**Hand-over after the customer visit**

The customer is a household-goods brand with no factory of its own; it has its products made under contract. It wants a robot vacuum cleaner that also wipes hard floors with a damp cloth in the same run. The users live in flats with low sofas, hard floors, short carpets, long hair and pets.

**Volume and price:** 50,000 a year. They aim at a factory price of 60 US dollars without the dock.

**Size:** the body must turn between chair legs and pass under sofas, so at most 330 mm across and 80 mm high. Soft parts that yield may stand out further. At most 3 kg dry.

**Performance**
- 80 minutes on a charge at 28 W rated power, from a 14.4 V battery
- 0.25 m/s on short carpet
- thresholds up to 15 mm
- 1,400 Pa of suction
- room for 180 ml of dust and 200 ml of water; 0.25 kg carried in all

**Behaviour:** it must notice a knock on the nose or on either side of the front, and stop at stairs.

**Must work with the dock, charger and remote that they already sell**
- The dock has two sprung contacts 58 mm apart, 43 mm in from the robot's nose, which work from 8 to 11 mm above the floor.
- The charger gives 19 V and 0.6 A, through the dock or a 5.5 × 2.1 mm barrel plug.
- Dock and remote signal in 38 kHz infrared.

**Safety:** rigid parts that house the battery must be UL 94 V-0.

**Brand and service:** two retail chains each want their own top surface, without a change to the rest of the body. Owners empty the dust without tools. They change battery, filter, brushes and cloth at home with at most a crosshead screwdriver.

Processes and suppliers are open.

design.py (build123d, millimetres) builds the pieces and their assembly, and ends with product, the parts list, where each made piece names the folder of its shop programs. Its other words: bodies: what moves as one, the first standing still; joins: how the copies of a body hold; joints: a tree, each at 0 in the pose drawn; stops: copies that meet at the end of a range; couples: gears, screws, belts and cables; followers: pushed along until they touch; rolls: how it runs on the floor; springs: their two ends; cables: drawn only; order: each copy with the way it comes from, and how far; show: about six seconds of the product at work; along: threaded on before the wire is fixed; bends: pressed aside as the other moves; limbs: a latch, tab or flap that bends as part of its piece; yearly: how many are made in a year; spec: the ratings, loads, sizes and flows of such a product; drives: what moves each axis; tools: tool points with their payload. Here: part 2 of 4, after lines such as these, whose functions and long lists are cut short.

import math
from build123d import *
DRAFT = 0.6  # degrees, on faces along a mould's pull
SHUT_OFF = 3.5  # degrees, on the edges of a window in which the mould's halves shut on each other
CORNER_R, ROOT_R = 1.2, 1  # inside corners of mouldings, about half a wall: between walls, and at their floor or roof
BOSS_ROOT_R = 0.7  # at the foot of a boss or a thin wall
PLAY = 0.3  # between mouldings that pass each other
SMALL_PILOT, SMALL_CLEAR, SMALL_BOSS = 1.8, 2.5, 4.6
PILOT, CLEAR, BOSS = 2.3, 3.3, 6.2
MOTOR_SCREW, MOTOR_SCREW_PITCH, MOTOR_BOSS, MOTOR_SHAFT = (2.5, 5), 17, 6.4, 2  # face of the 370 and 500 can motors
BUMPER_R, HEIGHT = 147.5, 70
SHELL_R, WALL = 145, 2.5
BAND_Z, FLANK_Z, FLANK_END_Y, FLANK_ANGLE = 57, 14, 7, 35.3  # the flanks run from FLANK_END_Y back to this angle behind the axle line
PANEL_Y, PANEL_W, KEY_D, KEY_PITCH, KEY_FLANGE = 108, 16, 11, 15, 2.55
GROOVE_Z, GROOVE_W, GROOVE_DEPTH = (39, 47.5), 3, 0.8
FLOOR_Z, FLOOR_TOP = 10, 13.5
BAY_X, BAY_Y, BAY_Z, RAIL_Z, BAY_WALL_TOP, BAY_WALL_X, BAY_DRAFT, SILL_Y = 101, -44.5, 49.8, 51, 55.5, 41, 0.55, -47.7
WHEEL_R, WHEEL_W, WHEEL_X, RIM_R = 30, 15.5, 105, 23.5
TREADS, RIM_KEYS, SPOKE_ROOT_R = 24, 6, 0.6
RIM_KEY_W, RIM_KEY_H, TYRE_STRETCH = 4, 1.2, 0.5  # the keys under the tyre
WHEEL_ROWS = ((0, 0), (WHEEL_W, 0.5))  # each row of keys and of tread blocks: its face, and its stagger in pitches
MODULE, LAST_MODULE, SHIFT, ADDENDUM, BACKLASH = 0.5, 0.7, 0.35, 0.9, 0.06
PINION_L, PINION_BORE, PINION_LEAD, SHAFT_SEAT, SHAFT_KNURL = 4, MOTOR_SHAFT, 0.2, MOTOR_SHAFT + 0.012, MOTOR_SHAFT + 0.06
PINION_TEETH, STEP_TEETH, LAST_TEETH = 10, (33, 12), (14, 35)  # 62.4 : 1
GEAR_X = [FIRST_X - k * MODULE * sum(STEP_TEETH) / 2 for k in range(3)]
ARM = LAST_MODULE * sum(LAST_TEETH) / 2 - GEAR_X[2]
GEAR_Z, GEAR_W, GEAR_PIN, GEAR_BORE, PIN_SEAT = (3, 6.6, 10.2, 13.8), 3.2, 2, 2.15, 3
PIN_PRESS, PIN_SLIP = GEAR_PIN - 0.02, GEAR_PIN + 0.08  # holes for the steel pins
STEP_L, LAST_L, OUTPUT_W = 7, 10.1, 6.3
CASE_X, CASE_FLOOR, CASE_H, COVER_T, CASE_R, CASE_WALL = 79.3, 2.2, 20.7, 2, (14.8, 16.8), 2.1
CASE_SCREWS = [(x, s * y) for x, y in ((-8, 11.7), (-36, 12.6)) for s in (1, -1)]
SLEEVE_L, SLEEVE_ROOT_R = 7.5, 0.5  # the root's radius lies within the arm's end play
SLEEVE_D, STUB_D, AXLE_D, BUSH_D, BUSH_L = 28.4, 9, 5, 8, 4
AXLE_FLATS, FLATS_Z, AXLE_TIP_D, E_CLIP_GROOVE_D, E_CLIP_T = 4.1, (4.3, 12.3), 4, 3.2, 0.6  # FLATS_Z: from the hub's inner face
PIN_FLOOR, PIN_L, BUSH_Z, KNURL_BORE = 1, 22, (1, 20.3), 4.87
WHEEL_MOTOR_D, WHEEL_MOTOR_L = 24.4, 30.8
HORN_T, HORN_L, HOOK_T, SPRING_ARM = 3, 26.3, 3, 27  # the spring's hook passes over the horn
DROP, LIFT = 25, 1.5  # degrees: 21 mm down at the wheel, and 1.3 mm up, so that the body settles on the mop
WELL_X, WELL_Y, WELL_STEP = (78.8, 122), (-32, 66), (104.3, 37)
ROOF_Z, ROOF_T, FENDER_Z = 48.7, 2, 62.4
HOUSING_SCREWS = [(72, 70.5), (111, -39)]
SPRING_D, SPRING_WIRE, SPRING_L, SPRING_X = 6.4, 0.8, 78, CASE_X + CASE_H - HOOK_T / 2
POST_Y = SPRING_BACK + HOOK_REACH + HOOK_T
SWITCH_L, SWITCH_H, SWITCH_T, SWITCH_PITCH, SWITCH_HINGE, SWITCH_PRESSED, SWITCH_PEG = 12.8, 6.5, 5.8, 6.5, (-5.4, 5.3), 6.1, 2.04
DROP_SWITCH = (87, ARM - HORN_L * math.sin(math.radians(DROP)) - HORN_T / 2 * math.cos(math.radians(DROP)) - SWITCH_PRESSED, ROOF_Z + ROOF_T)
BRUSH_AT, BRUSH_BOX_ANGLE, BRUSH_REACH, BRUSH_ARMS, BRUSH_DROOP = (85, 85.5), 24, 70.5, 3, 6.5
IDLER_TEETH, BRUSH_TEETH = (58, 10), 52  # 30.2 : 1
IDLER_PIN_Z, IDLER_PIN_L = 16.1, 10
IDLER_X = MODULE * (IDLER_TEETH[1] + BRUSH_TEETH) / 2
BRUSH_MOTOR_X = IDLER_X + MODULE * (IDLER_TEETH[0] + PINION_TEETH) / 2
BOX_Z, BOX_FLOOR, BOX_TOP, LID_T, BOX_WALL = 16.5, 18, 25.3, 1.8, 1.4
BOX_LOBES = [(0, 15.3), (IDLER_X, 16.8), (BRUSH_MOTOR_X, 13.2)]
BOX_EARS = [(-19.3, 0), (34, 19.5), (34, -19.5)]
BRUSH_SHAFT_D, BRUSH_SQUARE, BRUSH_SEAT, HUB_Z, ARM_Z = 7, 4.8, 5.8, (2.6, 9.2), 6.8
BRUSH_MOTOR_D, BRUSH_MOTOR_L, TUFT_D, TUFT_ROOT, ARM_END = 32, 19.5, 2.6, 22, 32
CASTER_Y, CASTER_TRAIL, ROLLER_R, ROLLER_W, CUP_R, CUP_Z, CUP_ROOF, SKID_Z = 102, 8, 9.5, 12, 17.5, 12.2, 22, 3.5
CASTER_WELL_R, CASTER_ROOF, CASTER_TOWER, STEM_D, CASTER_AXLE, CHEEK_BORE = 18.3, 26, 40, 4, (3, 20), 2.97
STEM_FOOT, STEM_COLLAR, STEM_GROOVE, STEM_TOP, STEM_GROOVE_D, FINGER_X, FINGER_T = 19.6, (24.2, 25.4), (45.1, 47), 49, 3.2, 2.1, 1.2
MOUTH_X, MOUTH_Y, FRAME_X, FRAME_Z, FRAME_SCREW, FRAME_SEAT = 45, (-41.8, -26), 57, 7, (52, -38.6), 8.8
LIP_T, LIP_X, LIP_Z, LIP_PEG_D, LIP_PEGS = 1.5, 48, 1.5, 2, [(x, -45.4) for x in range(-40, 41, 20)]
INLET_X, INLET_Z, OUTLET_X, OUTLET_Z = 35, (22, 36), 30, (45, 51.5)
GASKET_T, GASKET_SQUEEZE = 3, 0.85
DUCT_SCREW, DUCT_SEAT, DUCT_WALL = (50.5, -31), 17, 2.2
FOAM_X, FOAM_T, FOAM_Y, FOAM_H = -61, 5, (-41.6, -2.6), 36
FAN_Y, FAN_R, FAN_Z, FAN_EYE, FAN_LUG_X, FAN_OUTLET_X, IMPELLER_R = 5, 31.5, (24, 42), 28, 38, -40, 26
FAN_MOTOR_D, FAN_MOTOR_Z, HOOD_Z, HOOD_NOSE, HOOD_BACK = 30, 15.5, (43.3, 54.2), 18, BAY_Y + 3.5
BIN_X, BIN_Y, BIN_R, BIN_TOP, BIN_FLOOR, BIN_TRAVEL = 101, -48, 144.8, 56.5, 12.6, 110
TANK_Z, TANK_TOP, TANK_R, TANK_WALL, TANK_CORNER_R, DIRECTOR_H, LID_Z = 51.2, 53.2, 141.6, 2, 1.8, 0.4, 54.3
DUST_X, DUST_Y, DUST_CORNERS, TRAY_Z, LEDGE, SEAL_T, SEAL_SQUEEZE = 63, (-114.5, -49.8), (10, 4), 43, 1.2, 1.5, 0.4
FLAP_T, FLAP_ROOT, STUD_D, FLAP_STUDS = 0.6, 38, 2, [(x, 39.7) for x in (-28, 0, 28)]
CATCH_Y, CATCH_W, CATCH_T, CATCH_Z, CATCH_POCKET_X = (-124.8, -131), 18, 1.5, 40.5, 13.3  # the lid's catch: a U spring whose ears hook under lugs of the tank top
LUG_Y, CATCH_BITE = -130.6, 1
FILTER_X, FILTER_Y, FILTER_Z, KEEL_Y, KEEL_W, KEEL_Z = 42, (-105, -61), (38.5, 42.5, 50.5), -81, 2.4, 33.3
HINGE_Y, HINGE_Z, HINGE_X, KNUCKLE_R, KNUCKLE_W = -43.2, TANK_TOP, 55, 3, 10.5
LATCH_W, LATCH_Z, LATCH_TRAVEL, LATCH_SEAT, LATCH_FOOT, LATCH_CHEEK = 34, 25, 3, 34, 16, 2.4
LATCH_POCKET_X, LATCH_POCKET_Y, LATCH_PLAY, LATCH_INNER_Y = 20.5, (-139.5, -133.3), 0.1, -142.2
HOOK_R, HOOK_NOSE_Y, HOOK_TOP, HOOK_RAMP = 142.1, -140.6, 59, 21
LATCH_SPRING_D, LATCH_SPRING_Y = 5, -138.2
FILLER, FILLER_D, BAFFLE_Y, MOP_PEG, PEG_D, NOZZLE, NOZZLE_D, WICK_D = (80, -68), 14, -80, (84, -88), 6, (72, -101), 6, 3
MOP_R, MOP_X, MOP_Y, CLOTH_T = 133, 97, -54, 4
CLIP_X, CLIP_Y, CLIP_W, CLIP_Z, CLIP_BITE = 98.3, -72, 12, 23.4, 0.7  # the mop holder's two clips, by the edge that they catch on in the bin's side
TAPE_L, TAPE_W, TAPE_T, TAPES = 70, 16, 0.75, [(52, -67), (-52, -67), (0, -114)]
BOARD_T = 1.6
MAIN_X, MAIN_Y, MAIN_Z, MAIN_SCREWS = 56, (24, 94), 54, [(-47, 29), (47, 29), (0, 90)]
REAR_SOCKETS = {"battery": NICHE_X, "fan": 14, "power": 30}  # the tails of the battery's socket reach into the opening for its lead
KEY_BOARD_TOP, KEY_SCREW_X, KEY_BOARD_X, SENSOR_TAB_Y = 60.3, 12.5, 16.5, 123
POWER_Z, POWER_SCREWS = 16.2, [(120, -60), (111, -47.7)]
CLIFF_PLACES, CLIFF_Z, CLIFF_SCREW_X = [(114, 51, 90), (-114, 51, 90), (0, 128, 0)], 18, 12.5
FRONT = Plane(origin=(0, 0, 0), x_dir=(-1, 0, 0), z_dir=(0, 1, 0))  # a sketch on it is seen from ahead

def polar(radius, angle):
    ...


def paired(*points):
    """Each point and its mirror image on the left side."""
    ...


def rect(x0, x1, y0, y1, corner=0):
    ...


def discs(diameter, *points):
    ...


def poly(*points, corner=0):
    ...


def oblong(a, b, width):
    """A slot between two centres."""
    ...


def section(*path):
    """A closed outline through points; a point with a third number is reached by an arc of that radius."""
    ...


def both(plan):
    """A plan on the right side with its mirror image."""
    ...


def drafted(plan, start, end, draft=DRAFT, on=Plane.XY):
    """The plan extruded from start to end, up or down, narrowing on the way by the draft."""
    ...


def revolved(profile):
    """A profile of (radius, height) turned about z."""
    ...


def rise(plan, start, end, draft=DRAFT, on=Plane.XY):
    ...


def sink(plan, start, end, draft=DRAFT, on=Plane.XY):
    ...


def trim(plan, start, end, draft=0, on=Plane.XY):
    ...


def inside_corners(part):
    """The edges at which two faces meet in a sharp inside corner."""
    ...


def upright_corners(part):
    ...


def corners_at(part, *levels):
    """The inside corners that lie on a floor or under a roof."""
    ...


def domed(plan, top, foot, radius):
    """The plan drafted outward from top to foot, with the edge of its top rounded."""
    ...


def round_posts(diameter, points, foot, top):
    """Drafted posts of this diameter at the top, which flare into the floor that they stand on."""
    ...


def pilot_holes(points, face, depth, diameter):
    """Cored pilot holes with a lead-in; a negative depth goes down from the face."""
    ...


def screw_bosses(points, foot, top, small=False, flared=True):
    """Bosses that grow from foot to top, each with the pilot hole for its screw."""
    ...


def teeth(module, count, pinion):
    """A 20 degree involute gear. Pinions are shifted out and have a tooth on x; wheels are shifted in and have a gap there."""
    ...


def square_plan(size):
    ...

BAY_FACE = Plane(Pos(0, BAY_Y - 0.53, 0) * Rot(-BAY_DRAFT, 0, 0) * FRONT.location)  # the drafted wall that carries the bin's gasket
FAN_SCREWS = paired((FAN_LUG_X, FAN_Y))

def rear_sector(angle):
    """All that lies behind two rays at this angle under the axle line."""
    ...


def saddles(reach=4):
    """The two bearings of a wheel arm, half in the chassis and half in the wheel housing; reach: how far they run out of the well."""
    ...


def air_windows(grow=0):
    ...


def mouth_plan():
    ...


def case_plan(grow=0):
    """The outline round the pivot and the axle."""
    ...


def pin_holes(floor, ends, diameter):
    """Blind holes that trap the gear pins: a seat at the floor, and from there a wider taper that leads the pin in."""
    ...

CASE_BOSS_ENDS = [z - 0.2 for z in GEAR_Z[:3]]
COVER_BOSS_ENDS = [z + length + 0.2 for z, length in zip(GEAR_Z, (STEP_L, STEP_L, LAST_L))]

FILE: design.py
def gear_case(side):
    pins = [(x, 0) for x in GEAR_X]
    hook = poly((-HORN_T / 2, 14), (7, 12.5), (3.5, SPRING_ARM - 2), (HOOK_T / 2, SPRING_ARM - 1), (HOOK_T / 2, SPRING_ARM + 1), (4, SPRING_ARM + 2), (4, SPRING_ARM + 4), (-HORN_T / 2, SPRING_ARM + 4))
    r = SLEEVE_D / 2
    sleeve = section((0, 0), (r + SLEEVE_ROOT_R, 0), (r, -SLEEVE_ROOT_R, -SLEEVE_ROOT_R), (r - 0.08, -SLEEVE_L), (0, -SLEEVE_L))
    with BuildPart() as case:
        rise(case_plan(), CASE_H, 0)
        rise(rect(-HORN_T / 2, HORN_T / 2, 14, HORN_L), CASE_H, 3)  # horn: down stop, and striker of the drop switch
        fillet(upright_corners(case.part), CORNER_R)
        rise(hook, CASE_H, CASE_H - HOOK_T, 0)
        lug = (ROOF_Z - WHEEL_R - (ARM + 2) * math.sin(math.radians(LIFT))) / math.cos(math.radians(LIFT))
        rise(rect(-ARM - 2, -ARM + 2, 15, lug), CASE_H, CASE_H - 3, 0)  # up stop
        sink(case_plan(-CASE_WALL), CASE_H, CASE_FLOOR)
        fillet(corners_at(case.part, CASE_FLOOR), ROOT_R)
        add(revolved(sleeve) & drafted(case_plan(), CASE_H, -SLEEVE_L))  # the motor's sleeve is the inner trunnion
        sink(discs(WHEEL_MOTOR_D + 0.5), -SLEEVE_L, 0)
        fillet(corners_at(case.part, 0), BOSS_ROOT_R)
        screw_bosses(CASE_SCREWS, CASE_FLOOR, CASE_H, small=True)
        rise(discs(4.6, pins[0]), CASE_BOSS_ENDS[0], CASE_FLOOR, -DRAFT)
        for pin, end in zip(pins[1:], CASE_BOSS_ENDS[1:]):
            round_posts(4.6, [pin], CASE_FLOOR, end)
        round_posts(12, [(-ARM, 0)], CASE_FLOOR, GEAR_Z[3] - 0.2)
        sink(discs(AXLE_D + 1, (-ARM, 0)), 0, BUSH_Z[0], 0)  # the bush goes in from inside against this lip, and the gear shuts it in
        sink(discs(BUSH_D - 0.04, (-ARM, 0)), BUSH_Z[0], BUSH_Z[0] + BUSH_L - 1, 0)
        sink(discs(BUSH_D + 0.05, (-ARM, 0)), BUSH_Z[0] + BUSH_L - 1, GEAR_Z[3], -DRAFT)
        add(pin_holes(PIN_FLOOR, CASE_BOSS_ENDS, PIN_PRESS), mode=Mode.SUBTRACT)
        sink(discs(MOTOR_BOSS + 0.1) + discs(2.8, (0, MOTOR_SCREW_PITCH / 2), (0, -MOTOR_SCREW_PITCH / 2)), 0, CASE_FLOOR, 0)
        if side < 0:
            mirror(about=Plane.XZ, mode=Mode.REPLACE)
    return case.part


def make_right_gear_case():
    return gear_case(1)


def make_left_gear_case():
    return gear_case(-1)


def make_gear_cover():
    """It fits either side."""
    top, pins = CASE_H + COVER_T, [(x, 0) for x in GEAR_X]
    with BuildPart() as cover:
        rise(case_plan(), CASE_H, top, 1)
        rise(case_plan(-CASE_WALL - 0.1) - case_plan(-CASE_WALL - 1.1) - discs(SMALL_BOSS + 1.6, *CASE_SCREWS), CASE_H, CASE_H - 1.2, 0)  # lap against dust
        for pin, end in zip(pins, COVER_BOSS_ENDS):
            rise(discs(4.6, pin), end, CASE_H, -DRAFT)
        rise(discs(4.6, *pins), top, top + 1.6, 1)
        rise(discs(12, (-ARM, 0)), CASE_H, BUSH_Z[1], 0)
        rise(discs(12, (-ARM, 0)), top, top + 2.5, 1)
        sink(discs(BUSH_D + 0.05, (-ARM, 0)), BUSH_Z[1] + 1, BUSH_Z[1], -5)
        sink(discs(BUSH_D - 0.04, (-ARM, 0)), BUSH_Z[1], BUSH_Z[1] + BUSH_L, 0)
        rise(discs(11.5), top, WELL_STEP[0] - CASE_X - PLAY, 0)  # thrust collar and outer trunnion
        rise(discs(STUB_D), top, top + 5.3)
        sink(discs(5), CASE_H, top + 3.3, 1)
        sink(discs(AXLE_D + 1, (-ARM, 0)) + discs(SMALL_CLEAR, *CASE_SCREWS), GEAR_Z[0], top + 2.5, 0)
        add(pin_holes(PIN_FLOOR + PIN_L + 0.3, COVER_BOSS_ENDS, PIN_SLIP), mode=Mode.SUBTRACT)
    return cover.part


def make_pinion():
    with BuildPart() as pinion:
        extrude(teeth(MODULE, PINION_TEETH, True), PINION_L, (0, 0, 1))
        sink(discs(PINION_BORE), 0, PINION_L, 0)
        chamfer(pinion.faces().sort_by(Axis.Z)[0].inner_wires()[0].edges(), PINION_LEAD)
    return pinion.part


def compound_gear(wheel_teeth, width, module, pinion_teeth, length, dish):
    """A wheel with its pinion on top; dish: the outer diameter of the recess that thins its web."""
    with BuildPart() as gear:
        extrude(teeth(MODULE, wheel_teeth, False), width, (0, 0, 1))
        extrude(Pos(0, 0, width) * teeth(module, pinion_teeth, True), length - width, (0, 0, 1))
        sink(discs(dish) - discs(5), 0, width - 1.6, 2)
        sink(discs(GEAR_BORE), 0, length, 0)
    return gear.part


def make_step_gear():
    return compound_gear(STEP_TEETH[0], GEAR_W, MODULE, STEP_TEETH[1], STEP_L, 12)


def make_last_step_gear():
    return compound_gear(STEP_TEETH[0], GEAR_W, LAST_MODULE, LAST_TEETH[0], LAST_L, 12)


def make_output_gear():
    with BuildPart() as gear:
        extrude(teeth(LAST_MODULE, LAST_TEETH[1], False), OUTPUT_W, (0, 0, 1))
        for face, floor in ((0, 2.1), (OUTPUT_W, OUTPUT_W - 2.1)):
            sink(discs(18.4) - discs(10), face, floor, 2)
        sink(discs(KNURL_BORE), 0, OUTPUT_W, 0)  # takes the axle's knurl
        chamfer(gear.edges().filter_by(GeomType.CIRCLE).filter_by(lambda edge: abs(edge.radius - KNURL_BORE / 2) < 0.01), 0.3)
    return gear.part


AXLE_FLATS_Z = [WHEEL_X - CASE_X + z for z in FLATS_Z]
E_CLIP_GROOVE = (AXLE_FLATS_Z[1] + 0.1, AXLE_FLATS_Z[1] + 0.15 + E_CLIP_T)  # for DIN 6799 3.2
AXLE_L = AXLE_FLATS_Z[1] + 2.4


def flats_plan(grow=0):
    return discs(AXLE_D - 0.04 + 2 * grow) & rect(-AXLE_FLATS / 2 - grow, AXLE_FLATS / 2 + grow, -AXLE_D, AXLE_D)


def make_wheel_axle():
    """The output gear is pressed on its knurl first, so that only the plain journals enter the bushes; its two flats drive the hub."""
    r, tip, groove, (shoulder, end), (g0, g1) = AXLE_D / 2 - 0.02, AXLE_TIP_D / 2, E_CLIP_GROOVE_D / 2, AXLE_FLATS_Z, E_CLIP_GROOVE
    with BuildPart() as axle:
        add(revolved(poly((0, 0.3), (r - 0.4, 0.3), (r, 0.9), (r, end - 0.6), (tip + 0.1, end), (tip, end), (tip, g0), (groove, g0), (groove, g1), (tip, g1), (tip, AXLE_L - 0.4), (tip - 0.3, AXLE_L), (0, AXLE_L))))
        sink(both(rect(AXLE_FLATS / 2, AXLE_D, -AXLE_D, AXLE_D)), shoulder, end, 0)
    return axle.part


def rim_plan(phase, stretch=0):
    key = rect(RIM_R - 1, RIM_R + RIM_KEY_H - stretch, -RIM_KEY_W / 2, RIM_KEY_W / 2)
    return discs(2 * (RIM_R - stretch)) + [Rot(0, 0, 360 * (k + phase) / RIM_KEYS) * key for k in range(RIM_KEYS)]


def make_wheel_hub():
    web, step = WHEEL_W - 3, FLATS_Z[1] - 2.2
    with BuildPart() as hub:
        for face, phase in WHEEL_ROWS:
            rise(rim_plan(phase), WHEEL_W / 2, face)
        sink(discs(2 * RIM_R - 5.6), 0, web)
        rise(discs(9), 0, WHEEL_W - 1, -DRAFT)
        rise(discs(22), step, WHEEL_W - 1, -DRAFT)
        fillet(corners_at(hub.part, web, step) + hub.edges().filter_by_position(Axis.Z, step - 0.01, step + 0.01).sort_by(SortBy.LENGTH)[-1:], ROOT_R)
        rise(Sketch() + [Rot(0, 0, 360 * k / RIM_KEYS) * rect(3, RIM_R - 1.5, -0.9, 0.9) for k in range(RIM_KEYS)], WHEEL_W - 1, 3)
        fillet(inside_corners(hub.part).filter_by_position(Axis.Z, 3.1, WHEEL_W).filter_by(lambda edge: math.hypot((edge @ 0.5).X, (edge @ 0.5).Y) < RIM_R - 1), SPOKE_ROOT_R)
        add(domed(discs(18), FLATS_Z[1], WHEEL_W, ROOT_R), mode=Mode.SUBTRACT)  # room for the clip
        sink(flats_plan(0.03), *FLATS_Z, 0.55)  # the axle wedges into its draft
        sink(discs(AXLE_D + 0.1), FLATS_Z[0], 0, -DRAFT)
        sink(discs(AXLE_D + 0.8), 0, 0.5, 40)
        sink(discs(40) - discs(23), WHEEL_W, WHEEL_W - 0.6, 20)
    return hub.part


def make_tyre():
    """Two staggered rows of tread blocks. It is stretched over the hub's two rows of keys, whose ends in the middle hold it both ways along the axle."""
    with BuildPart() as tyre:
        rise(discs(2 * WHEEL_R), 0, WHEEL_W, 0)
        chamfer(tyre.edges().filter_by(GeomType.CIRCLE), 0.8)
        for face, phase in WHEEL_ROWS:
            gaps = Sketch() + [Rot(0, 0, 360 * (k + phase) / TREADS) * rect(WHEEL_R - 1.6, WHEEL_R + 1, -1.4, 1.4) for k in range(TREADS)]
            sink(gaps, face, WHEEL_W / 2, 1)
            sink(rim_plan(phase, TYRE_STRETCH), face, WHEEL_W / 2)
    return tyre.part


ENCODER_COVER_Z = (3 - WHEEL_MOTOR_L, -WHEEL_MOTOR_L - 5.9)  # its mouth and its floor


def encoder_slit():
    mouth, floor = ENCODER_COVER_Z
    return drafted(rect(-5.5, 5.5, 8, 16), floor, mouth, -SHUT_OFF)


def make_encoder_cover():
    """A slit cup that grips the motor's tail; the plug passes through the slit."""
    mouth, floor = ENCODER_COVER_Z
    with BuildPart() as cover:
        rise(discs(WHEEL_MOTOR_D + 2.8), mouth, floor - 1.3, 1)
        fillet(cover.edges().sort_by(Axis.Z)[0], 1.2)
        sink(discs(WHEEL_MOTOR_D - 0.1), mouth, -WHEEL_MOTOR_L, 1)
        sink(discs(WHEEL_MOTOR_D - 0.8), -WHEEL_MOTOR_L, floor, 1)
        fillet(corners_at(cover.part, floor), BOSS_ROOT_R)
        add(encoder_slit(), mode=Mode.SUBTRACT)
    return cover.part


HOOK_Z = WHEEL_R + SPRING_ARM + 1.5
SLOT_Y = (ARM - (ROOF_Z + ROOF_T - WHEEL_R) * math.tan(math.radians(DROP)) - HORN_T / 2 / math.cos(math.radians(DROP)), ARM + 8)


def housing_room(grow=0):
    """The low part over the gear case and the fender over the wheel, with their edges rounded."""
    (x0, x1), (y0, y1), (xs, ys) = WELL_X, WELL_Y, WELL_STEP
    roof = grow and ROOF_T
    arch = drafted(rect(y0 - grow, ys + grow, -20, FENDER_Z + roof, 29 + grow), 0, 200, 0, Plane.YZ)
    with BuildPart() as low:
        rise(rect(x0 - grow, xs + grow, y0 - grow, y1 + grow, ROOT_R + 0.4 + grow), WHEEL_R, ROOF_Z + roof)
        fillet(low.edges().group_by(Axis.Z)[-1], ROOT_R + roof)
    with BuildPart() as fender:
        rise(rect(xs - 0.6 - roof, x1 + grow, y0 - grow - 1, ys + grow + 1), WHEEL_R, HEIGHT)
        add(arch, mode=Mode.INTERSECT)
        sides = fender.faces().sort_by(Axis.X)
        fillet([edge for face in (sides[0], sides[-1]) for edge in face.edges().sort_by(Axis.Z)[1:]], ROOT_R + roof)
    return low.part + fender.part


def post_taper():
    """The leaning sides that the spring's post shares with the window behind it; they are HOOK_T apart at the hook."""
    half = HOOK_T / 2 + (WHEEL_R + SPRING_ARM - ROOF_Z) * math.tan(math.radians(SHUT_OFF))
    return drafted(rect(SPRING_X - half, SPRING_X + half, POST_Y - HOOK_T - 2.2, POST_Y + 2), ROOF_Z, HOOK_Z + 2.2, SHUT_OFF)


def hook_window():
    """The way of the steel that forms the underside of the barb on the spring's post."""
    return post_taper() & drafted(rect(*WELL_X, WELL_Y[0], POST_Y - HOOK_T), ROOF_Z, HOOK_Z)


def wheel_housing(side):
    (ax, ay), (bx, by) = HOUSING_SCREWS
    x, y, z = DROP_SWITCH
    with BuildPart() as housing:
        add(housing_room(WALL - 0.2))
        fillet(upright_corners(housing.part), CORNER_R)
        rise(oblong((ax, ay), (ax + 7, ay - 4), 7.6) + oblong((bx, by), (bx, by + 4), 7.6), WHEEL_R, WHEEL_R + WALL, 1)
        add([housing_room(), *saddles()], mode=Mode.SUBTRACT)
        sink(discs(CLEAR, *HOUSING_SCREWS), WHEEL_R, WHEEL_R + WALL, 0)
        sink(rect(CASE_X + 2, CASE_X + CASE_H + 0.6, *SLOT_Y), ROOF_Z, ROOF_Z + ROOF_T, 0)
        rise(rect(SPRING_X - 2.4, SPRING_X + 2.4, POST_Y - HOOK_T + 0.2, POST_Y + 5), ROOF_Z + ROOF_T, WHEEL_R + SPRING_ARM - SPRING_D / 2 - 0.4)  # gusset under the coils
        add(post_taper() & drafted(rect(*WELL_X, WELL_Y[0], POST_Y), ROOF_Z + ROOF_T, HEIGHT))  # the spring's post; a window through the roof leaves its barb
        add(hook_window(), mode=Mode.SUBTRACT)
        rise(discs(SWITCH_PEG, (x - SWITCH_PITCH / 2, y), (x + SWITCH_PITCH / 2, y)), z, z + PIN_SEAT, 0)
        if side < 0:
            mirror(about=Plane.YZ, mode=Mode.REPLACE)
    return housing.part


def make_right_wheel_housing():
    return wheel_housing(1)


def make_left_wheel_housing():
    return wheel_housing(-1)


def tube(outside, bore, length):
    with BuildPart() as part:
        with BuildSketch():
            Circle(outside / 2)
            Circle(bore / 2, mode=Mode.SUBTRACT)
        extrude(amount=length)
    return part.part


def make_suspension_spring():
    """The room that the tension spring takes with its hooks, which go round the housing's post and the gear case's lug."""
    return tube(SPRING_D, SPRING_D - 2 * SPRING_WIRE, SPRING_L)


# ---------------------------------------------------------------- side brushes

def box_plan(grow=0):
    with BuildSketch() as plan:
        add([discs(2 * (r + grow), (x, 0)) for x, r in BOX_LOBES])
        fillet(plan.vertices().filter_by(lambda corner: abs(corner.Y) > 1), ROOT_R - grow)
    return plan.sketch

def box_flange():
    return box_plan() + [oblong((x, y), (x + 5, y) if y == 0 else (x - 2, y * 0.55), 7) for x, y in BOX_EARS]


def make_brush_gearbox():
    with BuildPart() as box:
        rise(box_plan(), BOX_TOP - 2, BOX_Z, 1)
        fillet(box.edges().group_by(Axis.Z)[0], BOX_WALL + 0.5)
        rise(box_flange(), BOX_TOP - 2, BOX_TOP, 0)
        sink(box_plan(-BOX_WALL), BOX_TOP, BOX_FLOOR, 1)
        fillet(corners_at(box.part, BOX_FLOOR), BOSS_ROOT_R)
        rise(discs(10.6), BOX_FLOOR + 0.2, HUB_Z[1] + 1)  # the shaft's long plain bearing
        fillet(corners_at(box.part, BOX_Z), ROOT_R)
        sink(discs(BRUSH_SHAFT_D + 0.35), BOX_FLOOR + 0.2, HUB_Z[1] + 1)
        rise(discs(4.4, (IDLER_X, 0)), BOX_FLOOR + 0.1, IDLER_PIN_Z - 1.2)
        sink(discs(PIN_PRESS, (IDLER_X, 0)) + discs(CLEAR, *BOX_EARS), IDLER_PIN_Z, BOX_TOP, 0)
    return box.part


def make_brush_gearbox_lid():
    """It carries the motor."""
    screws = [(BRUSH_MOTOR_X, s * MOTOR_SCREW_PITCH / 2) for s in (1, -1)]
    with BuildPart() as lid:
        rise(box_flange(), BOX_TOP, BOX_TOP + LID_T, 1)
        rise((box_plan(-BOX_WALL - 0.1) - box_plan(-BOX_WALL - 1.1)) & (rect(-20, -2, -20, 20) + rect(BRUSH_MOTOR_X + 4, 50, -20, 20)), BOX_TOP, BOX_TOP - 1.2, 0)  # locating lips
        rise(discs(5.6) - discs(3.2) - discs(31, (IDLER_X, 0)), BOX_TOP, 22.1, 1)  # keeps the output gear down
        rise(discs(4.4, (IDLER_X, 0)), BOX_TOP, BOX_TOP - 0.3, 0)
        sink(discs(PIN_SLIP, (IDLER_X, 0)), BOX_TOP - 0.3, IDLER_PIN_Z + IDLER_PIN_L + 0.2, 0)  # blind, so that the pin is shut in
        holes = discs(MOTOR_BOSS + 0.1, (BRUSH_MOTOR_X, 0)) + discs(2.8, *screws) + discs(CLEAR, *BOX_EARS)
        sink(holes, BOX_TOP - 0.3, BOX_TOP + LID_T, 0)
    return lid.part


def make_brush_idler():
    """It runs with its pinion down."""
    return compound_gear(IDLER_TEETH[0], 2.5, MODULE, IDLER_TEETH[1], 6.5, 24)


def make_brush_gear():
    """Output gear and shaft in one, with a square for the brush."""
    foot, top = BOX_FLOOR + 0.3, 21.9
    with BuildPart() as gear:
        extrude(Pos(0, 0, foot) * teeth(MODULE, BRUSH_TEETH, False), top - foot, (0, 0, 1))
        rise(discs(BRUSH_SHAFT_D + 0.1), foot, HUB_Z[1])
        rise(square_plan(BRUSH_SQUARE), HUB_Z[1], BRUSH_SEAT, 0)
        sink(discs(21) - discs(8), top, foot + 1.6, 2)
        sink(discs(2.8), top, 13, 1)
        pilot_holes([(0, 0)], BRUSH_SEAT, 5.8, SMALL_PILOT)
    return gear.part


def brush_arm_frames():
    """z runs out along each arm, which droops to the floor."""
    return [Rot(0, 0, 360 * k / BRUSH_ARMS) * Pos(0, 0, ARM_Z) * Rot(0, 90 + BRUSH_DROOP, 0) for k in range(BRUSH_ARMS)]


def make_side_brush():
    with BuildPart() as brush:
        add(revolved(poly((0, HUB_Z[0]), (8.5, HUB_Z[0]), (10.5, 4.5), (11, 5.9), (10.6, HUB_Z[1]), (0, HUB_Z[1]))))
        for frame in brush_arm_frames():
            rise(discs(5), 8, ARM_END, 1, Plane(frame))
            sink(discs(TUFT_D), TUFT_ROOT, ARM_END, 0, Plane(frame))
        sink(Rot(0, 0, 45) * square_plan(BRUSH_SQUARE + 0.1), HUB_Z[1], BRUSH_SEAT, 0)
        sink(discs(5), HUB_Z[0], BRUSH_SEAT - 1.5, 1)
        sink(discs(SMALL_CLEAR), HUB_Z[0], BRUSH_SEAT, 0)
    return brush.part


def make_bristle_tuft():
    """A bundle of nylon filaments that fans out from its bound root, as the floor bends it; free, its tips reach 2 mm lower."""
    bound, bent = ARM_END + 6, 3.3
    with BuildPart() as tuft:
        rise(discs(TUFT_D), TUFT_ROOT, bound, 0)
        for k in range(-2, 3):
            rise(discs(1.5 - 0.1 * abs(k)), 0, BRUSH_REACH - bound + 1.5, 0, Plane(Pos(0, 0.25 * k, bound - 1.5) * Rot(0, -bent, 0) * Rot(-2.3 * k, 0, 0)))
    return tuft.part


def make_felt_washer():
    return tube(13, BRUSH_SHAFT_D, 1)


# ---------------------------------------------------------------- caster

def roller_notch():
    """The cup's skirt is open behind the roller."""
    return drafted(rect(-ROLLER_W / 2 - 0.2, ROLLER_W / 2 + 0.2, -CUP_R - 2, -CASTER_TRAIL), CUP_Z + 5.5, CUP_Z - 1, -SHUT_OFF)


def make_caster_cup():
    axle, bore, top = (-CASTER_TRAIL, ROLLER_R), STEM_D / 2 - 0.05, STEM_COLLAR[0]
    cheek = poly((axle[0] - 6, CUP_ROOF + 1), (axle[0] - 5, 7), (axle[0] - 1, SKID_Z), (axle[0] + 9, SKID_Z), (CUP_R, CUP_Z), (CUP_R, CUP_ROOF + 1), corner=1)  # a skid that lifts the roller onto a step
    with BuildPart() as cup:
        add(revolved(poly((bore, STEM_FOOT), (3.9, STEM_FOOT), (4, CUP_ROOF), (CUP_R - 2.7, CUP_ROOF), (CUP_R - 1.8, CUP_ROOF - 1), (CUP_R - 1.6, CUP_Z), (CUP_R, CUP_Z), (CUP_R - 0.2, CUP_ROOF + 0.5), (CUP_R - 1.7, top),
                          (bore + 0.3, top), (bore, top - 0.3))))
        add(roller_notch(), mode=Mode.SUBTRACT)
        add(drafted(both(rect(ROLLER_W / 2 + 0.4, ROLLER_W / 2 + 3, -14, 20) & discs(2 * CUP_R - 1.8)), CUP_ROOF + 1, 2) & drafted(cheek, -20, 20, 0, Plane.YZ))
        sink(discs(CHEEK_BORE, axle), -11, 11, 0, Plane.YZ)
    return cup.part


def make_caster_roller():
    half, bore = ROLLER_W / 2, CASTER_AXLE[0] / 2 + 0.08
    with BuildPart() as roller:
        add(revolved(section((bore, 0), (bore + 0.06, -half), (ROLLER_R - 1.4, -half), (ROLLER_R - 1.4, half, -13.55), (bore + 0.06, half))))
        for face in (half, -half):
            sink(discs(2 * ROLLER_R - 6.2) - discs(7), face, face / 6, 2)
    return roller.part


def make_caster_stem():
    """Knurled in the cup. It turns on its pointed tip, and pulls out of the chassis by hand for cleaning."""
    r, groove, (c0, c1), (g0, g1) = STEM_D / 2, STEM_GROOVE_D / 2, STEM_COLLAR, STEM_GROOVE
    with BuildPart() as stem:
        add(revolved(poly((0, STEM_FOOT), (r - 0.3, STEM_FOOT), (r, STEM_FOOT + 0.4), (r, c0), (3.2, c0), (3.2, c1), (r, c1), (r, g0), (groove, g0), (groove, g1), (r, g1), (r, STEM_TOP - 1.4), (0.5, STEM_TOP), (0, STEM_TOP))))
    return stem.part


# ---------------------------------------------------------------- air way

def make_mouth_frame():
    """The suction mouth, screwed on from below, with a ramp in front. Its rear bar clamps the lip, and five pegs pass through the lip into the chassis."""
    y0, y1 = MOUTH_Y
    with BuildPart() as frame:
        rise(rect(-FRAME_X, FRAME_X, SILL_Y - 4, y1 + 8, 3), FLOOR_Z, FRAME_Z, 0)
        sink(poly((y1 + 2, FRAME_Z), (y1 + 8, FLOOR_Z - 1), (y1 + 8, FRAME_Z)), -70, 70, 0, Plane.YZ)
        sink(rect(-70, 70, SILL_Y - 5, SILL_Y), FLOOR_Z, FLOOR_Z - 0.6, 0)  # the bin passes over this edge
        sink(mouth_plan(), FLOOR_Z, FRAME_Z, -10)
        sink(rect(-LIP_X - 0.2, LIP_X + 0.2, y0 - LIP_T, y0 + 0.2), FLOOR_Z, FRAME_Z, 0)
        sink(rect(-LIP_X - 0.2, LIP_X + 0.2, SILL_Y - 0.2, y0 - LIP_T), FLOOR_Z, FLOOR_Z - LIP_T + 0.2, 0)
        rise(discs(LIP_PEG_D, *LIP_PEGS), FLOOR_Z - LIP_T, FLOOR_Z + 2, 1)
        sink(discs(4.6, *paired(FRAME_SCREW)), FRAME_Z, FRAME_SEAT, 1)
        sink(discs(SMALL_CLEAR, *paired(FRAME_SCREW)), FRAME_SEAT, FLOOR_Z, 0)
    return frame.part


def make_mouth_lip():
    """A blade behind the mouth, on a flange."""
    y0 = MOUTH_Y[0]
    with BuildPart() as lip:
        rise(rect(-LIP_X, LIP_X, SILL_Y, y0) - discs(LIP_PEG_D, *LIP_PEGS), FLOOR_Z, FLOOR_Z - LIP_T, 0)
        rise(rect(-LIP_X, LIP_X, y0 - LIP_T, y0), FLOOR_Z - LIP_T, LIP_Z, 1.5)
    return lip.part


def duct_front(grow=0):
    """The duct seen from ahead: it narrows from the mouth to the window."""
    top = INLET_Z[1] + grow
    return poly((-MOUTH_X - grow, FLOOR_TOP), (MOUTH_X + grow, FLOOR_TOP), (INLET_X + grow, top), (-INLET_X - grow, top))


def duct_room(grow=0):
    (y0, y1), top = MOUTH_Y, INLET_Z[1] + grow
    side = poly((y0 - 5, 0), (y1 + 6.5 + 1.1 * grow, 0), (y1 - 11.5 + 0.6 * grow, top), (y0 - 5, top))
    return drafted(side, -60, 60, 0, Plane.YZ) & drafted(duct_front(grow), y0 - 1, 0, 0, FRONT)


def make_suction_duct():
    """An elbow from the mouth to the lower window of the bin bay."""
    sx, sy = DUCT_SCREW
    with BuildPart() as duct:
        add(duct_room(DUCT_WALL))
        rise(oblong((-sx, sy), (sx, sy), 8), FLOOR_TOP, DUCT_SEAT + 1.6, 1)  # ears that cap two bosses of the floor
        add(duct_room(), mode=Mode.SUBTRACT)
        trim(rect(-70, 70, MOUTH_Y[0], 0), FLOOR_TOP, HEIGHT, -DRAFT)
        sink(discs(SMALL_BOSS + 0.4, *paired(DUCT_SCREW)), FLOOR_TOP, DUCT_SEAT, 1)
        sink(discs(SMALL_CLEAR, *paired(DUCT_SCREW)), DUCT_SEAT, DUCT_SEAT + 1.6, 0)
    return duct.part


def hood_plan(grow=0):
    r, back = HOOD_NOSE + grow, HOOD_BACK
    corner, reach = OUTLET_X + 2 + grow, FAN_Y - back
    x, y = polar(r, math.degrees(math.acos(r / math.hypot(corner, reach)) - math.atan2(reach, corner)))  # the sides run tangent into the nose
    return section((corner, back), (x, FAN_Y + y), (-x, FAN_Y + y, -r), (-corner, back))


def hood_room():
    (z0, z1), back, nose = HOOD_Z, HOOD_BACK, FAN_Y + HOOD_NOSE
    with BuildPart() as way:
        rise(hood_plan(-2), z0, z1, 0)
        trim(poly((back - 1, z0 + 1.6), (nose, z0 + 2.25), (nose, z1 - 2.45), (back - 1, z1 - 1.8)), -50, 50, 0, Plane.YZ)
        fillet(way.edges().filter_by(lambda edge: (edge @ 0.5).Y > back + 1 and abs((edge % 0.5).Z) < 0.5), ROOT_R)
    return way.part


def make_fan_duct():
    """It leads from the upper window of the bin bay to the blower's eye."""
    with BuildPart() as hood:
        rise(hood_plan(), *HOOD_Z, 1)
        fillet(hood.edges().group_by(Axis.Z)[-1].sort_by(Axis.Y)[1:], ROOT_R + 1.8)
        ears = oblong(*FAN_SCREWS, 8)
        rise(ears, HOOD_Z[0], HOOD_Z[0] + 1.8, 1)
        fillet(corners_at(hood.part, HOOD_Z[0] + 1.8), ROOT_R)
        rise(discs(7, *FAN_SCREWS), HOOD_Z[0], FAN_Z[1], 1)
        add(hood_room(), mode=Mode.SUBTRACT)
        sink(discs(FAN_EYE, (0, FAN_Y)) + discs(CLEAR, *FAN_SCREWS), FAN_Z[1], HOOD_Z[0] + 3, 0)
    return hood.part


def make_blower_cradle():
    """A rubber ring under the scroll, on four feet that grip the motor and leave it bare in the exhaust air."""
    feet = Sketch() + [Rot(0, 0, angle) * rect(FAN_MOTOR_D / 2 - 0.3, FAN_R - 3.5, -1.8, 1.8) for angle in range(45, 360, 90)]
    with BuildPart() as cradle:
        rise(discs(2 * FAN_R) - discs(2 * FAN_R - 14), FAN_Z[0], FAN_Z[0] - 2.4, 1)
        rise(feet, FAN_Z[0], FLOOR_TOP, 1)
    return cradle.part


def make_fan_gasket():
    return tube(2 * HOOD_NOSE, FAN_EYE, 2)


def make_bay_gasket():
    with BuildPart() as gasket:
        rise(rect(-BAY_WALL_X + 1, BAY_WALL_X - 1, INLET_Z[0] - 5, BAY_WALL_TOP - 0.3, 3) - air_windows(), 0, GASKET_T, 0)
    return gasket.part


def make_duct_gasket():
    with BuildPart() as gasket:
        rise(rect(-OUTLET_X - 7, OUTLET_X + 7, OUTLET_Z[0] - 4, BAY_WALL_TOP, 2) - air_windows(), 0, 2, 0)
    return gasket.part


def make_exhaust_foam():
    """An open-cell sheet across the blower's room, 21 mm from its outlet and six times as large."""
    with BuildPart() as foam:
        rise(rect(0, FOAM_H, *FOAM_Y, 2), 0, FOAM_T, 0)
    return foam.part


# ---------------------------------------------------------------- bin, tank and mop

def dust_plan(grow=0):
    """Its rear corners are rounder than the front ones, so that the filter tray goes in one way only."""
    x, (y0, y1), (rear, front) = DUST_X + grow, DUST_Y, DUST_CORNERS
    return rect(-x, x, y0 - grow, y1 + 20, rear + grow) & rect(-x, x, y0 - 20, y1 + grow, max(front + grow, 0.5))


def pocket_outline(grow=0, corner=0.6):
    """The dry pocket of the latch and of the lid's catch."""
    x, c, y, front = LATCH_POCKET_X + grow, CATCH_POCKET_X + grow, LATCH_POCKET_Y[1] + grow, CATCH_Y[0] + 0.8 + grow
    return poly((-x, -200), (x, -200), (x, y), (c, y), (c, front), (-c, front), (-c, y), (-x, y), corner=corner)


def tank_plan(grow=0):
    """The water runs round three sides of the dust room."""
    wall = TANK_WALL - grow
    back = DUST_Y[0] - wall
    with BuildSketch() as plan:
        add(rect(wall - BIN_X, BIN_X - wall, -200, BIN_Y - wall))
        Circle(TANK_R + grow, mode=Mode.INTERSECT)
        add(rect(-DUST_X - wall, DUST_X + wall, back, 0) + pocket_outline(wall, 0), mode=Mode.SUBTRACT)
        fillet([corner for corner in plan.vertices() if abs(corner.Y - back) > 0.01], TANK_CORNER_R)
        fillet([corner for corner in plan.vertices() if abs(corner.Y - back) < 0.01], DUST_CORNERS[0] + wall)
    return plan.sketch


def clip_recess():
    """Where a clip of the mop holder lies in the bin's right side, with the notch for its barb."""
    side = lambda half, z0, x: drafted(rect(CLIP_Y - half, CLIP_Y + half, z0, CLIP_Z + 4), BIN_X, x, 1, Plane.YZ)
    return side(CLIP_W / 2 + PLAY, FLOOR_Z - 1, CLIP_X) + side(3.5, CLIP_Z - 0.05, CLIP_X - CLIP_BITE - 0.2)


def stud_holes():
    """For the flap's studs, whose heads lie sunk in the bin's front."""
    return drafted(discs(STUD_D, *FLAP_STUDS), BIN_Y, DUST_Y[1] - 2, 0, FRONT) + drafted(discs(STUD_D + 1.8, *FLAP_STUDS), BIN_Y, BIN_Y - 1.6, 1, FRONT)


def make_bin():
    band = BIN_R - 1.5
    wall = section((142.7, FLOOR_Z), (BIN_R - 1.2, FLOOR_Z), (BIN_R, FLOOR_Z + 1.5, -1.6), (BIN_R, BIN_TOP - 0.4), (BIN_R - 0.4, BIN_TOP), (band + 0.1, BIN_TOP), (band, TANK_Z), (142.2, TANK_Z))
    ledge, half = TRAY_Z - SEAL_T + SEAL_SQUEEZE, LATCH_W / 2 + PLAY
    with BuildPart() as tub:
        rise(rect(-BIN_X, BIN_X, -200, BIN_Y, 3), TANK_TOP, FLOOR_Z)
        trim(discs(2 * 143.2), 0, HEIGHT)
        sink(rect(-200, 200, -200, 0) - rect(-DUST_X, DUST_X, DUST_Y[1] - DUST_CORNERS[1], 0), TANK_Z, HEIGHT, 0)  # the front wall stands level with the tank top
        add(revolved(wall) & drafted(rear_sector(FLANK_ANGLE + 0.2), HEIGHT, 0))
        fillet(upright_corners(tub.part).filter_by_position(Axis.Y, -BIN_R, DUST_Y[1] - 20), BOSS_ROOT_R)  # behind the rear wall's ends
        for z in GROOVE_Z:
            add(revolved(poly((BIN_R - GROOVE_DEPTH, z - GROOVE_W / 2 + 0.5), (BIN_R + 0.2, z - GROOVE_W / 2), (BIN_R + 0.2, z + GROOVE_W / 2), (BIN_R - GROOVE_DEPTH, z + GROOVE_W / 2 - 0.5))), mode=Mode.SUBTRACT)
        # Dust room with a ledge for the filter tray, and the tank
        sink(dust_plan(), TANK_TOP, ledge)
        sink(dust_plan(-LEDGE), ledge, BIN_FLOOR)
        sink(tank_plan(), TANK_Z, BIN_FLOOR)
        rise(both(rect(DUST_X + 1, 88, BAFFLE_Y - 0.7, BAFFLE_Y + 0.7)), TANK_Z - 4, BIN_FLOOR, -DRAFT)  # baffles against sloshing
        rise(both(rect(CLIP_X - 2.4, BIN_X - 1, CLIP_Y - CLIP_W / 2 - 2.2, CLIP_Y + CLIP_W / 2 + 2.2, 1)), CLIP_Z + 6, BIN_FLOOR, -DRAFT)  # backs of the recesses for the mop's clips
        fillet(upright_corners(tub.part), CORNER_R)
        rise(discs(PEG_D + 3.6, *paired(MOP_PEG)), BIN_FLOOR, 17, 1)
        fillet(corners_at(tub.part, BIN_FLOOR), ROOT_R)
        # Air windows, each in a narrow bead that sinks into the bay's gasket
        rise(air_windows(1.6) - air_windows(0.6), -GASKET_T - 0.8, GASKET_SQUEEZE - GASKET_T, 4, BAY_FACE)
        sink(air_windows(), DUST_Y[1] - 2, BIN_Y + 1, 0, FRONT)
        add(stud_holes(), mode=Mode.SUBTRACT)
        # Pocket of the latch, with flat guides and a post in the spring
        sink(pocket_outline() & (rect(-200, 200, LATCH_POCKET_Y[0], 0) + (rect(-half, half, -200, 0) & discs(2 * TANK_R))), TANK_Z, BIN_FLOOR)
        sink(rect(-half, half, LATCH_Z - LATCH_TRAVEL, HEIGHT, 0.3), -150, -139, 0, FRONT)
        rise(discs(3.6, (0, LATCH_SPRING_Y)), BIN_FLOOR, BIN_FLOOR + 10, 2)
        # Ears of the lid's hinge, sockets and recesses for the mop holder, and seats of the drip nozzles
        ear = discs(2 * KNUCKLE_R, (HINGE_Y, HINGE_Z)) + rect(BIN_Y - 0.6, HINGE_Y, HINGE_Z - KNUCKLE_R, TANK_TOP) - discs(PIN_PRESS, (HINGE_Y, HINGE_Z))
        for side in (1, -1):
            rise(ear, side * HINGE_X, side * (HINGE_X + 3), 0, Plane.YZ)
        sink(discs(PEG_D, *paired(MOP_PEG)), FLOOR_Z, 15, 0)
        add([clip_recess(), clip_recess().mirror(Plane.YZ)], mode=Mode.SUBTRACT)
        sink(discs(NOZZLE_D - 0.4, *paired(NOZZLE)), BIN_FLOOR, FLOOR_Z)
    return tub.part


FLAP_FACE = Plane(Pos(0, DUST_Y[1] - LEDGE - (TRAY_Z - SEAL_T + SEAL_SQUEEZE) * math.tan(math.radians(DRAFT)), 0) * Rot(-DRAFT, 0, 0) * FRONT.location)  # the dust room's front wall


def make_inlet_flap():
    """It hangs inside the dust inlet on three pull-through studs."""
    x, neck = INLET_X + 2.5, DUST_Y[1] - LEDGE - BIN_Y + 1.6
    with BuildPart() as flap:
        rise(rect(-x, x, INLET_Z[0] - 2, FLAP_ROOT + 1, 1), 0, -FLAP_T, 0)
        rise(rect(-x, x, FLAP_ROOT, FLAP_ROOT + 3.2, 1), 0, -1.6, 0)
        stud = revolved(poly((0, 0), (STUD_D / 2 + 0.05, 0), (STUD_D / 2 + 0.05, -neck), (STUD_D / 2 + 0.45, -neck), (STUD_D / 2 + 0.45, 0.3 - neck), (0.6, 1.3 - neck), (0, 1.3 - neck)))
        add([Pos(*place) * stud for place in FLAP_STUDS])
    return flap.part


def make_tank_top():
    """Ultrasonically welded on the tank."""
    half, back = LATCH_W / 2 + PLAY, LATCH_POCKET_Y[1]
    plan = (rect(-BAY_X - 2.6, BAY_X + 2.6, -200, BIN_Y - 0.1, 3) & discs(2 * (BIN_R - 1.65))) - rect(-DUST_X - 0.15, DUST_X + 0.15, DUST_Y[0] - 0.15, 0, DUST_CORNERS[0] + 0.15)
    opening = rect(-half, half, -200, back) + rect(-CATCH_W / 2 - 0.5, CATCH_W / 2 + 0.5, back, LUG_Y) + rect(-CATCH_POCKET_X, CATCH_POCKET_X, LUG_Y, CATCH_Y[0] + 0.8)  # it leaves two lugs for the lid's catch
    with BuildPart() as top:
        rise(plan - opening, TANK_Z, TANK_TOP, 0)
        rise(tank_plan(-0.15) - tank_plan(-1.35), TANK_Z, TANK_Z - 1.5, 0)  # the tongue locates it and keeps the flash out of the tank
        rise(tank_plan(1.15) - tank_plan(0.45), TANK_Z, TANK_Z - DIRECTOR_H, 35)  # energy director, as moulded: it melts into the bin's rim
        rise(discs(FILLER_D + 3.2, FILLER), TANK_Z, TANK_Z - 2, 1)
        sink(discs(FILLER_D, FILLER), TANK_Z - 2, TANK_TOP)
    return top.part


def make_tank_plug():
    """With a vent that lets the water seep."""
    r = FILLER_D / 2 + 0.3
    with BuildPart() as plug:
        add(revolved(poly((r - 2, -5), (r - 0.7, -5), (r, -4), (r, 0), (r + 2.5, 0), (r + 2.5, 1.8), (0.65, 1.8), (0.65, 0), (r - 2.1, 0))))
        rise(oblong((0, -r - 1.5), (0, -r - 7), 7), 0, 1.8, 0)  # pull tab
    return plug.part


def make_drip_nozzle():
    """A grommet through the tank's floor that holds a wick."""
    r, bore, top = NOZZLE_D / 2, WICK_D / 2 - 0.1, BIN_FLOOR + 1.2
    with BuildPart() as nozzle:
        add(revolved(poly((bore, CLOTH_T), (r - 0.6, CLOTH_T), (r, FLOOR_Z - 2), (r + 0.6, FLOOR_Z - 0.6), (r + 0.6, FLOOR_Z), (r, FLOOR_Z), (r, BIN_FLOOR), (r + 1.5, BIN_FLOOR), (r + 1.5, top), (bore, top))))
    return nozzle.part


def filter_plan(grow=0):
    return rect(-FILTER_X - grow, FILTER_X + grow, FILTER_Y[0] - grow, FILTER_Y[1] + grow, 2 + grow)


def keel_hollow():
    """It cores out the filter tray's keel, under the ledge that the sponge lies on."""
    floor = FILTER_Z[0]
    front, bottom, back = (FILTER_Y[1] + 7, floor + 2), (KEEL_Y + 0.4, KEEL_Z + 1.6), (KEEL_Y - 7, floor + 2)
    with BuildPart() as hollow:
        rise(rect(2 - FILTER_X, FILTER_X - 2, -200, 0), floor + 5, KEEL_Z)
        trim(poly(front, bottom, back, (back[0], floor + 5), (front[0], floor + 5)), -60, 60, 0, Plane.YZ)
        fillet(hollow.edges().sort_by(Axis.Z)[0], 3)
        fillet(hollow.edges().filter_by(lambda edge: abs((edge @ 0.5).X) > 1 and (edge @ 0.5).Z < floor + 1), ROOT_R)
        trim(rect(-60, 60, -200, 0), floor, KEEL_Z)
    return hollow.part


def make_filter_tray():
    """Incoming air strikes its sloping underside, drops its dirt, and rises through the slots behind."""
    (y0, y1), (floor, _, top) = FILTER_Y, FILTER_Z
    outside = poly((y1 + 3, floor - 1.2), (KEEL_Y + KEEL_W, KEEL_Z), (KEEL_Y, KEEL_Z), (KEEL_Y - 5, floor - 1.6), (y0 - 3, floor - 1.6), (y0 - 3, top), (y1 + 3, top))
    with BuildPart() as tray:
        add(drafted(filter_plan(1.7), TRAY_Z, floor - 6) & drafted(outside, -60, 60, 0, Plane.YZ))
        rise(dust_plan(-0.3), TRAY_Z, TRAY_Z + 1.8, 0)
        rise(filter_plan(1.7), TRAY_Z + 1.8, top)
        rise(discs(3.2, *paired((DUST_X - 8, y0 + 2), (DUST_X - 8, y1))), TRAY_Z + 1.8, LID_Z)  # the lid holds the tray down on these
        sink(filter_plan(), top, floor)  # the filter's frame wedges into its draft, so that no air passes round it
        fillet(corners_at(tray.part, TRAY_Z, TRAY_Z + 1.8), ROOT_R)
        fillet(corners_at(tray.part, floor), BOSS_ROOT_R)
        add(keel_hollow(), mode=Mode.SUBTRACT)
        sink(Sketch() + [rect(x - 4, x + 4, y0 + 2, KEEL_Y - 6, 1) for x in range(-35, 36, 10)], floor - 1.6, floor, 0)
    return tray.part


def make_tray_gasket():
    with BuildPart() as gasket:
        rise(dust_plan(-0.3) - dust_plan(-3.4), 0, SEAL_T, 0)
    return gasket.part


def make_filter_sponge():
    with BuildPart() as sponge:
        rise(filter_plan(-0.1), 0, FILTER_Z[1] - FILTER_Z[0], 0)
    return sponge.part


def catch_profile():
    """The edge view of the lid's catch: down from the lid, round, and up to a finger tab."""
    (front, rear), t = CATCH_Y, CATCH_T
    a, b = front - 0.3, rear + 1.1  # the legs close in toward the bend
    return section((front, BIN_TOP), (a, CATCH_Z), (b, CATCH_Z, (a - b) / 2), (rear, BIN_TOP), (rear + t, BIN_TOP), (b + t, CATCH_Z), (a - t, CATCH_Z, (b - a) / 2 + t), (front - t, BIN_TOP))


EAR_TOP = TANK_Z - 0.05


def ear_profile():
    """A square face on top holds the lid; the ramp below lets it snap shut."""
    tip, root = LUG_Y - CATCH_BITE, CATCH_Y[1] + CATCH_T + 0.3
    return poly((root, EAR_TOP), (tip, EAR_TOP), (tip, EAR_TOP - 0.6), (LUG_Y + 0.4, EAR_TOP - 4.2), (root, EAR_TOP - 4.2))


def catch_width():
    """The catch narrows from the lid down to its bend."""
    half, lean = CATCH_W / 2, math.tan(math.radians(SHUT_OFF))
    return drafted(rect(-half - (BIN_TOP - EAR_TOP) * lean, half + (BIN_TOP - EAR_TOP) * lean, -200, 0), BIN_TOP, CATCH_Z - 5, SHUT_OFF)


def catch_tab():
    """Above the ears, the catch's free leg narrows to its finger tab."""
    return drafted(rect(-CATCH_W / 2, CATCH_W / 2, CATCH_Y[1] - 5, CATCH_Y[1] + CATCH_T + 1), EAR_TOP, BIN_TOP, SHUT_OFF)


def make_bin_lid():
    """It snaps shut, opens when a finger presses its tab forward, and folds right back onto the bin's front."""
    knuckle = discs(2 * KNUCKLE_R, (HINGE_Y, HINGE_Z)) + rect(DUST_Y[1], HINGE_Y, LID_Z, HINGE_Z + KNUCKLE_R) + rect(HINGE_Y - KNUCKLE_R, HINGE_Y, HINGE_Z, LID_Z)
    half = CATCH_W / 2
    with BuildPart() as lid:
        rise((dust_plan(2.5) & rect(-200, 200, -200, BIN_Y - 0.3)) + rect(-half - 6, half + 6, CATCH_Y[0] - CATCH_T + 0.1, DUST_Y[0], 2), LID_Z, BIN_TOP, 1)
        for side in (1, -1):
            rise(knuckle, side * (HINGE_X - PLAY), side * (HINGE_X - PLAY - KNUCKLE_W), 0, Plane.YZ)
            sink(discs(GEAR_PIN + 0.2, (HINGE_Y, HINGE_Z)), side * HINGE_X, side * (HINGE_X - 5), 0, Plane.YZ)
        rise(both(rect(20, 21.4, FILTER_Y[0], FILTER_Y[1])), LID_Z, FILTER_Z[2] + 0.1)  # ribs over the filter
        rise((dust_plan(-2.8) - dust_plan(-4.2)) & rect(-200, 200, -200, DUST_Y[1] - 6), LID_Z, LID_Z - 7)  # a rib keeps its edges on the gasket
        add(drafted(catch_profile(), -half - 1, half + 1, 0, Plane.YZ) & catch_width())
        add(drafted(rect(-CATCH_W, CATCH_W, CATCH_Y[1] - 5, CATCH_Y[1] + CATCH_T + 1), EAR_TOP, BIN_TOP, 0) - catch_tab(), mode=Mode.SUBTRACT)
        for side in (1, -1):
            rise(ear_profile() & catch_profile(), side * (half - 0.5), side * half, 0, Plane.YZ)
            rise(ear_profile(), side * half, side * (CATCH_POCKET_X - 0.7), 0, Plane.YZ)
        rise(poly((CATCH_Y[1] + 0.5, BIN_TOP), (CATCH_Y[1] - 1.6, BIN_TOP), (CATCH_Y[1] - 1.6, BIN_TOP - 1), (CATCH_Y[1] + 0.5, BIN_TOP - 1.6)), 3 - half, half - 3, 0, Plane.YZ)  # the finger lifts the lid by this lip
    return lid.part


def make_lid_gasket():
    with BuildPart() as gasket:
        rise(dust_plan(1.2) - dust_plan(-1.9), 0, SEAL_T, 0)
    return gasket.part


def make_bin_latch():
    """Pressed down, its two hooks leave the shell's rear band."""
    half, top, inner, nose = LATCH_W / 2, BIN_TOP - 0.2, LATCH_INNER_Y, HOOK_NOSE_Y
    rear, front = LATCH_POCKET_Y[0] + LATCH_PLAY, LATCH_POCKET_Y[1] - LATCH_PLAY
    taper = (TANK_Z - LATCH_FOOT) * math.tan(math.radians(DRAFT))  # the runners follow the pocket's draft
    toe = nose + (HOOK_TOP - top) / math.tan(math.radians(HOOK_RAMP))
    runner = poly((rear + taper, LATCH_FOOT), (front - taper, LATCH_FOOT), (front, TANK_Z), (rear, TANK_Z))
    cheek = runner + poly((inner - 0.5, LATCH_Z), (rear + 1, LATCH_Z), (rear + 1, TANK_Z - 1), (toe, TANK_Z - 1), (toe, top), (nose, HOOK_TOP), (inner - 0.5, HOOK_TOP))
    with BuildPart() as latch:
        rise(rect(-half, half, LATCH_Z, top, 1.3), inner, -146, 1, FRONT)
        trim(discs(2 * BIN_R), 0, HEIGHT)
        sink(Sketch() + [oblong((-10, z), (10, z), 2.4) for z in (39, 43.5, 48)], -146, -143.8, 5, FRONT)  # thumb grooves
        # Cheeks with the hooks, flanges, and the spring's seat under the hooks
        add(drafted(both(rect(half - LATCH_CHEEK, half, 0, HEIGHT)), inner, front, DRAFT, FRONT) & drafted(cheek, -half, half, 0, Plane.YZ))
        sink(discs(2 * BIN_R + 2) - discs(2 * HOOK_R), top, HEIGHT, 0)
        add(drafted(both(rect(half - 1, LATCH_POCKET_X - 0.6, 0, HEIGHT)), rear, rear + 2.2, 0, FRONT) & drafted(runner, -LATCH_POCKET_X, LATCH_POCKET_X, 0, Plane.YZ))
        seat = rect(1 - half, half - 1, LATCH_SEAT, LATCH_SEAT + 2) + both(rect(2.9, 4.5, LATCH_SEAT - 6, LATCH_SEAT))
        rise(seat, inner, LATCH_SPRING_Y + 3, DRAFT, FRONT)
    return latch.part


def make_latch_spring():
    """The room that its coils take."""
    return tube(LATCH_SPRING_D, LATCH_SPRING_D - 1, LATCH_SEAT - BIN_FLOOR)


def mop_plan(grow=0):
    with BuildSketch() as plan:
        add(rect(-MOP_X - grow, MOP_X + grow, -200, MOP_Y + grow))
        Circle(MOP_R + grow, mode=Mode.INTERSECT)
        fillet(plan.vertices(), 6 + grow)
    return plan.sketch


def clip_window():
    """The way of the steel that forms the underside of the right clip's barb."""
    top = CLIP_Z + 0.8
    return drafted(rect(CLIP_X - CLIP_BITE - 0.05, BIN_X, CLIP_Y - 3.05, CLIP_Y + 3.05), top, CLOTH_T, -SHUT_OFF) & drafted(rect(0, CLIP_X + 0.65, -200, 0), CLOTH_T, top)


def tape_plan(grow=0):
    return rect(-TAPE_L / 2 - grow, TAPE_L / 2 + grow, -TAPE_W / 2 - grow, TAPE_W / 2 + grow)


def make_mop_holder():
    """Two clips hold it on the bin, and two pegs in the bin's underside take its drag."""
    deck, face, tip = CLOTH_T + 2 * TAPE_T + 2, CLIP_X + 0.2, CLIP_X - CLIP_BITE
    barb = poly((face + 0.6, CLIP_Z - 0.8), (tip, CLIP_Z + CLIP_BITE), (tip, CLIP_Z + 1.1), (face + 0.3, CLIP_Z + 3.1), (face + 0.6, CLIP_Z + 3.1))  # 30 degrees on, 45 off
    with BuildPart() as holder:
        rise(mop_plan(), FLOOR_Z, CLOTH_T, 3)
        sink(mop_plan(-2.2), FLOOR_Z, deck, 3)
        ribs = Sketch() + [rect(x - 0.9, x + 0.9, -200, 0) for x in range(-50, 51, 20)] + [rect(-200, 200, y - 0.9, y + 0.9) for y in (-64, -76, -112)]
        rise(ribs & mop_plan(-1.5), deck, FLOOR_Z - 0.8, 0)
        rise(discs(PEG_D - 0.3, *paired(MOP_PEG)), deck, 14.5, 0)
        chamfer(holder.edges().group_by(Axis.Z)[-1], 0.6)
        sink(discs(3, *paired(MOP_PEG)), 14.5, deck, 1)
        sink(discs(NOZZLE_D + 1.6, *paired(NOZZLE)), deck, CLOTH_T, 1)
        sink(Sketch() + [Pos(*place) * tape_plan(0.3) for place in TAPES], CLOTH_T, CLOTH_T + 2 * TAPE_T, 2)
        rise(both(rect(MOP_X - 1, face + 1.8, CLIP_Y - CLIP_W / 2, CLIP_Y + CLIP_W / 2)), FLOOR_Z, CLOTH_T)
        rise(both(rect(face, face + 1.8, CLIP_Y - CLIP_W / 2, CLIP_Y + CLIP_W / 2)), FLOOR_Z, CLIP_Z + 3.1)
        add([clip_window(), clip_window().mirror(Plane.YZ)], mode=Mode.SUBTRACT)
        rise(both(barb), CLIP_Y - 3, CLIP_Y + 3, 0, FRONT)
    return holder.part


def make_mop_cloth():
    """Microfibre, overlocked round its edge, with three loop tapes sewn on its back."""
    with BuildPart() as cloth:
        rise(mop_plan(), 0, CLOTH_T, 0)
    return cloth.part


# ---------------------------------------------------------------- bare boards

BOARD_HOLE, SMALL_BOARD_HOLE = 3.2, 2.4
SOCKET_PEG, SOCKET_PEG_D = (REAR_SOCKETS["battery"], MAIN_Y[0] + 4.7), 3  # the peg of the battery's Micro-Fit socket
POWER_OUTLINE = [(119.8, -33.8), (133, -33.8), (133, -44.7), (129.9, -44.7), (121.5, -64.3), (107, -64.3), (107, -43.5), (119.8, -43.5)]


def board(plan):
    with BuildPart() as part:
        extrude(plan, BOARD_T, (0, 0, 1))
    return part.part


def make_main_board():
    return board(rect(-MAIN_X, MAIN_X, *MAIN_Y, 2) - discs(BOARD_HOLE, *MAIN_SCREWS) - discs(SOCKET_PEG_D, SOCKET_PEG))


def make_key_board():
    return board(rect(-KEY_BOARD_X, KEY_BOARD_X, PANEL_Y - 12, PANEL_Y + 19, 2) - discs(SMALL_BOARD_HOLE, *paired((KEY_SCREW_X, PANEL_Y))))


def make_power_board():
    return board(poly(*POWER_OUTLINE, corner=1) - discs(SMALL_BOARD_HOLE, *POWER_SCREWS))


def make_cliff_board():
    return board(rect(-9, CLIFF_SCREW_X + 3.5, -4.5, 4.5, 1) - discs(SMALL_BOARD_HOLE, (CLIFF_SCREW_X, 0)))
